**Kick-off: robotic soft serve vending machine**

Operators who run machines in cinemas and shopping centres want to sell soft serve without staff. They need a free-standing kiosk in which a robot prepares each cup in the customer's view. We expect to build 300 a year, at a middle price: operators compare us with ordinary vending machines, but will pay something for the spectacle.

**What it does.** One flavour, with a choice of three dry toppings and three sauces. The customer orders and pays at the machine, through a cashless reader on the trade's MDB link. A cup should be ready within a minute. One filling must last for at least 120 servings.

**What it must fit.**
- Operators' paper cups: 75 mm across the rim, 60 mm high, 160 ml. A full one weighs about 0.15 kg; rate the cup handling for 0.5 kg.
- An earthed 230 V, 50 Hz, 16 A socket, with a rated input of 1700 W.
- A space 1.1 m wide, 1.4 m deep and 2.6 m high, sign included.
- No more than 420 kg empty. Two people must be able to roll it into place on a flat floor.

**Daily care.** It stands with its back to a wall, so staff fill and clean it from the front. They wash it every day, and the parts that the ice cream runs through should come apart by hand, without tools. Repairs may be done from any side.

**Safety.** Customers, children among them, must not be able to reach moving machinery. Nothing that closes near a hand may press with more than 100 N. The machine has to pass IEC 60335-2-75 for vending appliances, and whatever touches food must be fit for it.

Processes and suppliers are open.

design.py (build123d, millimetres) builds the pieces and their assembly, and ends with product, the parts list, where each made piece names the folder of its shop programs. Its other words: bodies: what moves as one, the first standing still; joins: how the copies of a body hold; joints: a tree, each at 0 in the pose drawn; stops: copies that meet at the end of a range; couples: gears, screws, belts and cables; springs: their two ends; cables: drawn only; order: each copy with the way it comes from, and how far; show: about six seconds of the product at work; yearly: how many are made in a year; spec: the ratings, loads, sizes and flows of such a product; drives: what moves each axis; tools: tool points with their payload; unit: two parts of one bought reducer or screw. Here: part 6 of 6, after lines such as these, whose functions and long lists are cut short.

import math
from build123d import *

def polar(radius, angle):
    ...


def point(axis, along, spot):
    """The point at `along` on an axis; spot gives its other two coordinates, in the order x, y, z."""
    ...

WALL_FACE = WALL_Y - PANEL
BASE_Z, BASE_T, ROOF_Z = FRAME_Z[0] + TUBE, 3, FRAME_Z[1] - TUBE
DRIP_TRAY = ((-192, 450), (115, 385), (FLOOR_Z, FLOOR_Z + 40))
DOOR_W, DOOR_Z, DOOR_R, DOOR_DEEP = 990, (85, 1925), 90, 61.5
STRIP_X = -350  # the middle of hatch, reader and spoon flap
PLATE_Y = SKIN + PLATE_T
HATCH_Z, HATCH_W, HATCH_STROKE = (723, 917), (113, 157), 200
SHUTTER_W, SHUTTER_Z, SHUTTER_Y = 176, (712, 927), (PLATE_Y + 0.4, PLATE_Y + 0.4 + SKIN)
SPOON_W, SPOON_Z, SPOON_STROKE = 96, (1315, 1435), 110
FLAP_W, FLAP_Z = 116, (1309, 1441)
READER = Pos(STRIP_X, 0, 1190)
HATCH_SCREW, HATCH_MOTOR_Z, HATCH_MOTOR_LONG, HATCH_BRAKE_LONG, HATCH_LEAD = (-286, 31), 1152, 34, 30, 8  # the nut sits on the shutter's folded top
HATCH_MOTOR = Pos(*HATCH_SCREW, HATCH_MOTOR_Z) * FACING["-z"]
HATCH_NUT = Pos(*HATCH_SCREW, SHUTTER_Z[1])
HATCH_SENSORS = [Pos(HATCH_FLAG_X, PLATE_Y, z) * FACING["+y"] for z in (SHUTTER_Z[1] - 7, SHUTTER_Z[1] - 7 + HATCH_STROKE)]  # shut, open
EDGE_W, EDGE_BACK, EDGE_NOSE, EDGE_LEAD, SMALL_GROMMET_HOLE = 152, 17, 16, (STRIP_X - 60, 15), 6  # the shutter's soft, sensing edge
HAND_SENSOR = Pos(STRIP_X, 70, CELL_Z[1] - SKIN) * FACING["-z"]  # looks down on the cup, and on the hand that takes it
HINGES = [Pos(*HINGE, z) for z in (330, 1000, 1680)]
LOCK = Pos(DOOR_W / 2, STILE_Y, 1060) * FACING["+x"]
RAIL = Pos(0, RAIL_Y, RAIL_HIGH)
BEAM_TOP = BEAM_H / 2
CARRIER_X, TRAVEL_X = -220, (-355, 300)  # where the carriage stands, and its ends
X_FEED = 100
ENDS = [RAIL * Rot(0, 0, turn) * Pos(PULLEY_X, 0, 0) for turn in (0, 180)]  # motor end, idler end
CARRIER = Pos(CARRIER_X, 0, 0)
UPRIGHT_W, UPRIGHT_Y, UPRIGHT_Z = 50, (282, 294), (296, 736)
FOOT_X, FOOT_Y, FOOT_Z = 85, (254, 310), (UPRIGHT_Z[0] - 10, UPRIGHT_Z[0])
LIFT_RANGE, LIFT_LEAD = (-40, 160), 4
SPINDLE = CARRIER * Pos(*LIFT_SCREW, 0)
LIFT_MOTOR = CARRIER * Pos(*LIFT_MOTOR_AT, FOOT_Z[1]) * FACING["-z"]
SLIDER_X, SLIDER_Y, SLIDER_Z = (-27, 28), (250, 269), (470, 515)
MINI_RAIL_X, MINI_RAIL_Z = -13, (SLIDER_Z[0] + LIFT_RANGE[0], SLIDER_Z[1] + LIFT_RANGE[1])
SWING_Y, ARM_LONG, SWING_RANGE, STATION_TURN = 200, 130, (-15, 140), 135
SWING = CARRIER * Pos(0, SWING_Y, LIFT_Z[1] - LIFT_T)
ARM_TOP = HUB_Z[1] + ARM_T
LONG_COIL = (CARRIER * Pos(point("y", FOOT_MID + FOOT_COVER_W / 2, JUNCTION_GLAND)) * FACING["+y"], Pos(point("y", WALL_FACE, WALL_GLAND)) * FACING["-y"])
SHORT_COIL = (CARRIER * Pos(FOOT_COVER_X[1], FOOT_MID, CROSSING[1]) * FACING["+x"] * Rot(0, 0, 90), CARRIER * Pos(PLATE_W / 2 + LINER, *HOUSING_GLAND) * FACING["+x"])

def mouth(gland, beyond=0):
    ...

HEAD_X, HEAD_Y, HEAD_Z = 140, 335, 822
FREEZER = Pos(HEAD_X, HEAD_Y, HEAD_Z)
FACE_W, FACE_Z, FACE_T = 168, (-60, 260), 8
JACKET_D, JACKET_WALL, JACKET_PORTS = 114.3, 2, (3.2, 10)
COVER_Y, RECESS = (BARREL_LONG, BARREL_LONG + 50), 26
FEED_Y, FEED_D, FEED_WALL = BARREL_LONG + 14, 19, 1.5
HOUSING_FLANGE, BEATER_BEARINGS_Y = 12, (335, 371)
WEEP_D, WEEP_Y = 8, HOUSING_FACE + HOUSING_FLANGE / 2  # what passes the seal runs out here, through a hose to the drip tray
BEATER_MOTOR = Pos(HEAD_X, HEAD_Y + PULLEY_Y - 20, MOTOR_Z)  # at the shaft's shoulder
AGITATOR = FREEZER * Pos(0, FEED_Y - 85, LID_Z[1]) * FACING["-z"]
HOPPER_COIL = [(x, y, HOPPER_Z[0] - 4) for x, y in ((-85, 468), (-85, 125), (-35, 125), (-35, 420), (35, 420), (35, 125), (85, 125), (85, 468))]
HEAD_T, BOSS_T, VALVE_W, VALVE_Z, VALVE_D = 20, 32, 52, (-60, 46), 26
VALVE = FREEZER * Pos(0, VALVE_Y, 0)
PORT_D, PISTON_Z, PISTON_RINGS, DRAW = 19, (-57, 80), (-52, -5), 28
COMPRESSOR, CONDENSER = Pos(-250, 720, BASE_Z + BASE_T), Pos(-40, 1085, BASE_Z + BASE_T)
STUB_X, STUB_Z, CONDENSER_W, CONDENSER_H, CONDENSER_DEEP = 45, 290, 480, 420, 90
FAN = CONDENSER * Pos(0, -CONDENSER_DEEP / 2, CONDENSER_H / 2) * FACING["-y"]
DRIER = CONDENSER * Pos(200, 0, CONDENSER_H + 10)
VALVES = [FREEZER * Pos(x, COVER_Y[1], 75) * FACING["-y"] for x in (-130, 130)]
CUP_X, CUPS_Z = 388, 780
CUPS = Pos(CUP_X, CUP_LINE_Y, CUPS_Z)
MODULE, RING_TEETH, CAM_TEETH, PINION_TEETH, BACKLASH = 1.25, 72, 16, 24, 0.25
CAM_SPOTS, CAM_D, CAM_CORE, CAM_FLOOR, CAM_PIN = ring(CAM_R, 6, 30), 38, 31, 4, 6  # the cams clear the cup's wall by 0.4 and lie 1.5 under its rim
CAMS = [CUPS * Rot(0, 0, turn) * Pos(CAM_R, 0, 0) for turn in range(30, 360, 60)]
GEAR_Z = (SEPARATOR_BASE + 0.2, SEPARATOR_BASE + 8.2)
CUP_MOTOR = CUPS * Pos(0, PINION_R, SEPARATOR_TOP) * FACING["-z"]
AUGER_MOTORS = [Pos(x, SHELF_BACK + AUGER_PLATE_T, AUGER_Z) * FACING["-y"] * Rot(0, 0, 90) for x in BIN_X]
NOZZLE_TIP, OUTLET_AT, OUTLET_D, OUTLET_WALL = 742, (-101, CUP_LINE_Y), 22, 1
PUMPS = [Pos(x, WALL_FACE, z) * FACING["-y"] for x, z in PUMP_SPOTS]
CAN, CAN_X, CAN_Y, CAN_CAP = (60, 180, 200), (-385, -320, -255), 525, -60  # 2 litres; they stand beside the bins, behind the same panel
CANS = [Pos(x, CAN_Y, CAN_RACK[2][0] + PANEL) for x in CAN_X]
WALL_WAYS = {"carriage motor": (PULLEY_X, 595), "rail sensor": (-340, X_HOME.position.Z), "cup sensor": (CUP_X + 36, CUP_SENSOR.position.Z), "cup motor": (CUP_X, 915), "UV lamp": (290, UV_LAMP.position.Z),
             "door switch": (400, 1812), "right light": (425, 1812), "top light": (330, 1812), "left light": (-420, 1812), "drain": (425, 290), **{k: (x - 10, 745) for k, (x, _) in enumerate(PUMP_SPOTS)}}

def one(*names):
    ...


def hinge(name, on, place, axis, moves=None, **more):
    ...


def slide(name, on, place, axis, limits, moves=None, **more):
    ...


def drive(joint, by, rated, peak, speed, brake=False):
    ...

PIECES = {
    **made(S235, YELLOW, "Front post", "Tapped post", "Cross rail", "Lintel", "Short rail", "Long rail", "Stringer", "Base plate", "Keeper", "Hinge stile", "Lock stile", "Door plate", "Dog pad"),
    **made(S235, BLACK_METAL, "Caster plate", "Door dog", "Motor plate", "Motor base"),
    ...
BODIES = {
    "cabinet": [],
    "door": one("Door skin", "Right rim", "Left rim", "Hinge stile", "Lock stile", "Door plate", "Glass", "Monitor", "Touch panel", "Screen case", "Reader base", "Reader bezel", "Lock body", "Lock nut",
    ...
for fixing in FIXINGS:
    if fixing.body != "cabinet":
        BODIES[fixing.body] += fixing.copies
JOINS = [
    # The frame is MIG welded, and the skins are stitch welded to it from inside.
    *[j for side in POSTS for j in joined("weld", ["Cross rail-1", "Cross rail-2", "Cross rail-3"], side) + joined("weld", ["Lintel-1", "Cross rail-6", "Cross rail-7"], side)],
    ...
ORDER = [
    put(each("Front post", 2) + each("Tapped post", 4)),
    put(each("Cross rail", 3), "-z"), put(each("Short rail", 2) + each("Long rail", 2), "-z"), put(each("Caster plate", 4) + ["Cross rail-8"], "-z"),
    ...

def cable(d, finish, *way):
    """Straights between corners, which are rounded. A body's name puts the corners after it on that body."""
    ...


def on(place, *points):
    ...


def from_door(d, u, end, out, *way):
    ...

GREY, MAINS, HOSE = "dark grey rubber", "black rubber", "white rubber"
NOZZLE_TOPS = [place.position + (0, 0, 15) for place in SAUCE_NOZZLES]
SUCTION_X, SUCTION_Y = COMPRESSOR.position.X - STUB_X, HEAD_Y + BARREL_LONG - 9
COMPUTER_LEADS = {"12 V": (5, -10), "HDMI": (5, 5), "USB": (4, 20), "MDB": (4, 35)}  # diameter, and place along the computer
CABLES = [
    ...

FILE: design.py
    from_door(COMPUTER_LEADS["MDB"][0], -36, 1, 45, (-440, 50, 1540), (-440, 50, READER.position.Z), READER.position + (0, 50, 0), READER.position),  # MDB
    from_door(4, -42, 1, 40, (-452, 40, 1550), *on(HAND_SENSOR, (-102, 18, -30), (0, 0, -30), (0, 0, 0))),
    from_door(3, -28, 1, 56, (-446, 60, 1520), (-446, 30, 1090), "shutter", (*EDGE_LEAD, SHUTTER_Z[1] + 25), (*EDGE_LEAD, SHUTTER_Z[0] + 12)),
    from_door(5, 20, 1, 45, (-250, 45, 1520), *on(HATCH_MOTOR * Pos(0, 0, -HATCH_MOTOR_LONG - HATCH_BRAKE_LONG / 2), (45, 0, 0), (20, 0, 0))),
    *[from_door(4, u, 1, 40, (-205, y, 1520), *on(place, (30, 0, y - PLATE_Y), (30, 0, 4.5), (15, 0, 4.5))) for place, u, y in zip(HATCH_SENSORS, (32, 40), (46, 40))],
    # Hoses, drawn as cables: can to pump, pump to nozzle, and from the beater's weep hole to the drip tray
    *[cable(6, HOSE, *on(can, (0, CAN_CAP, CAN[2] + 20), (0, CAN_CAP, 270), (0, 135, 270), (0, 135, -66)), point("y", CAN_Y + 135, WALL_WAYS[k]), point("y", WALL_FACE - 15, WALL_WAYS[k]), *on(pump, (-10, 32, 15)))
      for k, (can, pump) in enumerate(zip(CANS, PUMPS))],
    *[cable(6, HOSE, *on(pump, (10, 32, 15), (10, 70, 15)), (top.X, WALL_FACE - 15, 825), (top.X, top.Y, 825), top) for pump, top in zip(PUMPS, NOZZLE_TOPS)],
    cable(WEEP_D, HOSE, *on(FREEZER, (0, WEEP_Y, -54), (0, WEEP_Y, -145)), point("y", 470, WALL_WAYS["drain"]) + (0, 0, 130), point("y", 470, WALL_WAYS["drain"]),
          point("y", 355, WALL_WAYS["drain"]), (WALL_WAYS["drain"][0], 355, DRIP_TRAY[2][1] + 5)),
    # Soft copper tubes, bent on the machine and drawn as cables: liquid line to both valves, a capillary to each evaporator, and suction
    *[cable(6, "copper", *on(DRIER, (0, 0, 98), (0, 0, z - DRIER.position.Z)), (x, 900, z), (x, HEAD_Y + COVER_Y[1] - 12, z), *on(place, (0, 10, 12))) for place, z in zip(VALVES, (940, 932)) for x in [place.position.X]],
    cable(3, "copper", *on(VALVES[0], (0, -10, 12), (0, -50, 12)), *on(FREEZER, (-88, 120, 0), (-88, 67, 0), (-72, 48, 0), (-72, FACE_T + 7, 0), (-JACKET_D / 2 + 1, FACE_T + 7, 0))),
    cable(3, "copper", *on(VALVES[1], (0, -10, 12), (0, -30, 12), (0, -30, 70), (0, 75, 70), (0, 75, -200)), *on(FREEZER, (*HOPPER_COIL[-1][:1], 510, HOPPER_COIL[-1][2]), HOPPER_COIL[-1])),
    cable(10, "copper", (HEAD_X - JACKET_D / 2 + 1, SUCTION_Y, HEAD_Z), (SUCTION_X, SUCTION_Y, HEAD_Z), *on(COMPRESSOR, (-STUB_X, 0, HEAD_Z - BASE_Z - BASE_T), (-STUB_X, 0, STUB_Z))),
    cable(8, "copper", *on(FREEZER, HOPPER_COIL[0], (HOPPER_COIL[0][0], 510, HOPPER_COIL[0][2])), (SUCTION_X, 845, 1026), (SUCTION_X, 845, 780), (SUCTION_X, COMPRESSOR.position.Y + 5, 760)),
]

STATION_SHIFT = polar(ARM_LONG, STATION_TURN - 90)[0]  # the cup stands this far right of the carriage
carriage_for = lambda x: round(x - STATION_SHIFT - CARRIER_X)

product = {
    "name": "Robotic soft serve vending machine",
    "yearly": 300,
    "pieces": PIECES,
    "bodies": BODIES,
    "joins": JOINS,
    "joints": [
        slide("carriage", "cabinet", RAIL * Pos(CARRIER_X, 0, BEAM_TOP + 10), "+x", [x - CARRIER_X for x in TRAVEL_X]),
        slide("lift", "carriage", CARRIER * Pos(MINI_RAIL_X, UPRIGHT_Y[0] - 5, sum(SLIDER_Z) / 2), "+z", LIFT_RANGE),
        hinge("swing", "lift", SWING, "+z", "arm", range=SWING_RANGE),
        hinge("carriage motor", "cabinet", ENDS[0], "+z"), hinge("idler", "cabinet", ENDS[1], "+z"),
        hinge("lift screw", "carriage", SPINDLE * Pos(0, 0, FOOT_Z[1]), "+z"), hinge("lift motor", "carriage", LIFT_MOTOR, "+z"),
        slide("draw", "cabinet", VALVE, "+z", (0, DRAW), "piston"),
        hinge("beater", "cabinet", FREEZER * Pos(0, BEATER_BEARINGS_Y[1], 0), "+y"), hinge("beater motor", "cabinet", BEATER_MOTOR, "+y"),
        hinge("agitator", "cabinet", AGITATOR, "+z"), hinge("fan", "cabinet", FAN, "+y"),
        hinge("cup motor", "cabinet", CUP_MOTOR, "+z"), hinge("ring gear", "cabinet", CUPS * Pos(0, 0, GEAR_Z[0]), "+z"),
        *[hinge(f"cam {k}", "cabinet", place * Pos(0, 0, CAM_FLOOR), "+z") for k, place in enumerate(CAMS, 1)],
        *[hinge(f"auger {k}", "cabinet", place, "+y") for k, place in enumerate(AUGER_MOTORS, 1)],
        hinge("door", "cabinet", HINGES[1], "-z", range=(0, 180), after={"lock": 90}, holds_by=["Lock hook-1", "Keeper-1"]),
        hinge("lock", "door", LOCK, "+x", range=(0, 90)),
        slide("hatch", "door", HATCH_NUT, "+z", (0, HATCH_STROKE), "shutter"), hinge("hatch screw", "door", HATCH_MOTOR, "+z"),
        slide("spoon flap", "door", Pos(STRIP_X, SHUTTER_Y[0], FLAP_Z[0]), "+z", (0, SPOON_STROKE), holds_by="hand"),
    ],
    "stops": [
        {"joint": "carriage", "at": TRAVEL_X[0] - CARRIER_X, "between": ["Guide block-1", "Buffer-1"]}, {"joint": "carriage", "at": TRAVEL_X[1] - CARRIER_X, "between": ["Guide block-1", "Buffer-2"]},
        {"joint": "lift", "at": LIFT_RANGE[0], "between": ["Lift block-1", "Buffer-3"]}, {"joint": "lift", "at": LIFT_RANGE[1], "between": ["Slider-1", "Top block-1"]},
        *[{"joint": "draw", "at": at, "between": ["Actuator rod-1", "Draw actuator-1"]} for at in (0, DRAW)],
        *[{"joint": "hatch", "at": at, "between": ["Shutter-1", "Hatch guide-1"]} for at in (0, HATCH_STROKE)],
        *[{"joint": "spoon flap", "at": at, "between": ["Spoon flap-1", "Spoon guide-1"]} for at in (0, SPOON_STROKE)],
        {"joint": "door", "at": 0, "between": ["Buffer-4", "Side skin-1"]}, {"joint": "lock", "at": 0, "between": ["Lock hook-1", "Keeper-1"]},
    ],
    "couples": [
        {"follows": "carriage motor", "drive": "carriage", "ratio": 360 / X_FEED, "between": ["Rail pulley-1", "Belt clamp-1"], "belt": "Rail belt-1"},
        {"follows": "idler", "drive": "carriage motor", "between": ["Idler pulley-1", "Rail pulley-1"], "belt": "Rail belt-1"},
        {"follows": "lift screw", "drive": "lift", "ratio": -360 / LIFT_LEAD, "between": ["Lift screw-1", "Lift nut-1"], "unit": True},
        {"follows": "lift motor", "drive": "lift screw", "between": ["Motor pulley-1", "Screw pulley-1"], "belt": "Lift belt-1"},
        {"follows": "hatch screw", "drive": "hatch", "ratio": -360 / HATCH_LEAD, "between": ["Hatch screw-1", "Hatch nut-1"], "unit": True},
        {"follows": "beater motor", "drive": "beater", "between": ["Small pulley-1", "Big pulley-1"], "belt": "Ribbed belt-1"},
        {"follows": "cup motor", "drive": "cam 2", "ratio": -CAM_TEETH / PINION_TEETH, "between": ["Cup pinion-1", "Cup cam-2"]},
        {"follows": "ring gear", "drive": "cam 2", "ratio": -CAM_TEETH / RING_TEETH, "between": ["Ring gear-1", "Cup cam-2"]},
        *[{"follows": f"cam {k}", "drive": "ring gear", "ratio": -RING_TEETH / CAM_TEETH, "between": [f"Cup cam-{k}", "Ring gear-1"]} for k in (1, 3, 4, 5, 6)],
    ],
    "springs": [  # the coiled cables stretch like springs, but are cables: they run on through their glands, which grip them
        {"copy": "Long coiled cable-1", "from": ["carriage", mouth(LONG_COIL[0])], "to": ["cabinet", mouth(LONG_COIL[1])]},
        {"copy": "Short coiled cable-1", "from": ["carriage", mouth(SHORT_COIL[0])], "to": ["lift", mouth(SHORT_COIL[1])]},
    ],
    "drives": [
        drive("carriage", one("Carriage stator", "Carriage rotor"), 60, 110, 400),
        drive("lift", one("Lift stator", "Lift rotor"), 100, 200, 60),
        drive("swing", one("Swing motor", "Swing output"), 1, 1.8, 90),
        drive("draw", one("Draw actuator", "Actuator rod"), 300, 450, 20),
        drive("beater", one("Beater stator", "Beater rotor"), 32, 65, 1200),
        drive("hatch", one("Hatch stator", "Hatch screw"), 30, 60, 80, brake=True),
        drive("cam 2", ["Gear motor-4", "Gear motor output-4"], 0.5, 1.2, 540),
        drive("agitator", ["Gear motor-5", "Gear motor output-5"], 0.8, 2, 360),
        drive("fan", one("Fan case", "Fan rotor"), 0.2, 0.3, 8100),
        *[drive(f"auger {k}", [f"Gear motor-{k}", f"Gear motor output-{k}"], 0.8, 2, 360) for k in (1, 2, 3)],
    ],
    "tools": [{"on": "Cup arm-1", "at": (SWING * Pos(0, -ARM_LONG, ARM_TOP)).position, "payload_kg": 0.5}],
    "cables": CABLES,
    "order": ORDER,
    "show": [
        {"move": {"swing": STATION_TURN}, "seconds": 0.7},
        {"move": {"carriage": carriage_for(CUP_X), "lift": 50}, "seconds": 1.3},
        {"move": {"cam 2": 360}, "seconds": 0.6},
        {"move": {"carriage": carriage_for(HEAD_X)}, "seconds": 0.7},
        {"move": {"draw": DRAW, "lift": 70, "beater": 180}, "seconds": 0.4},
        {"move": {"lift": -10, "beater": 900, "agitator": 360}, "seconds": 1.1},
        {"move": {"draw": 0}, "seconds": 0.3},
        {"move": {"carriage": carriage_for(OUTLET_AT[0])}, "seconds": 0.7},
        {"move": {"auger 2": 360}, "seconds": 0.4},
        {"move": {"carriage": STRIP_X - CARRIER_X, "swing": 0, "lift": LIFT_RANGE[0]}, "seconds": 0.8},
        {"move": {"lift": 110}, "seconds": 0.7},
        {"move": {"hatch": HATCH_STROKE}, "seconds": 0.7},
    ],
    "spec": {"size": [DOOR_W, None, None], "grams": 340000, "volts": 230, "watts": 1700,
             "flows": [{"of": "soft serve mix", "bar": 1, "in": FREEZER.position + (0, FEED_Y, 150), "out": VALVE.position + (0, 0, VALVE_Z[0] - 4), "open": {"draw": DRAW}, "shut": {"draw": 0}, "bore": 8}]},
}
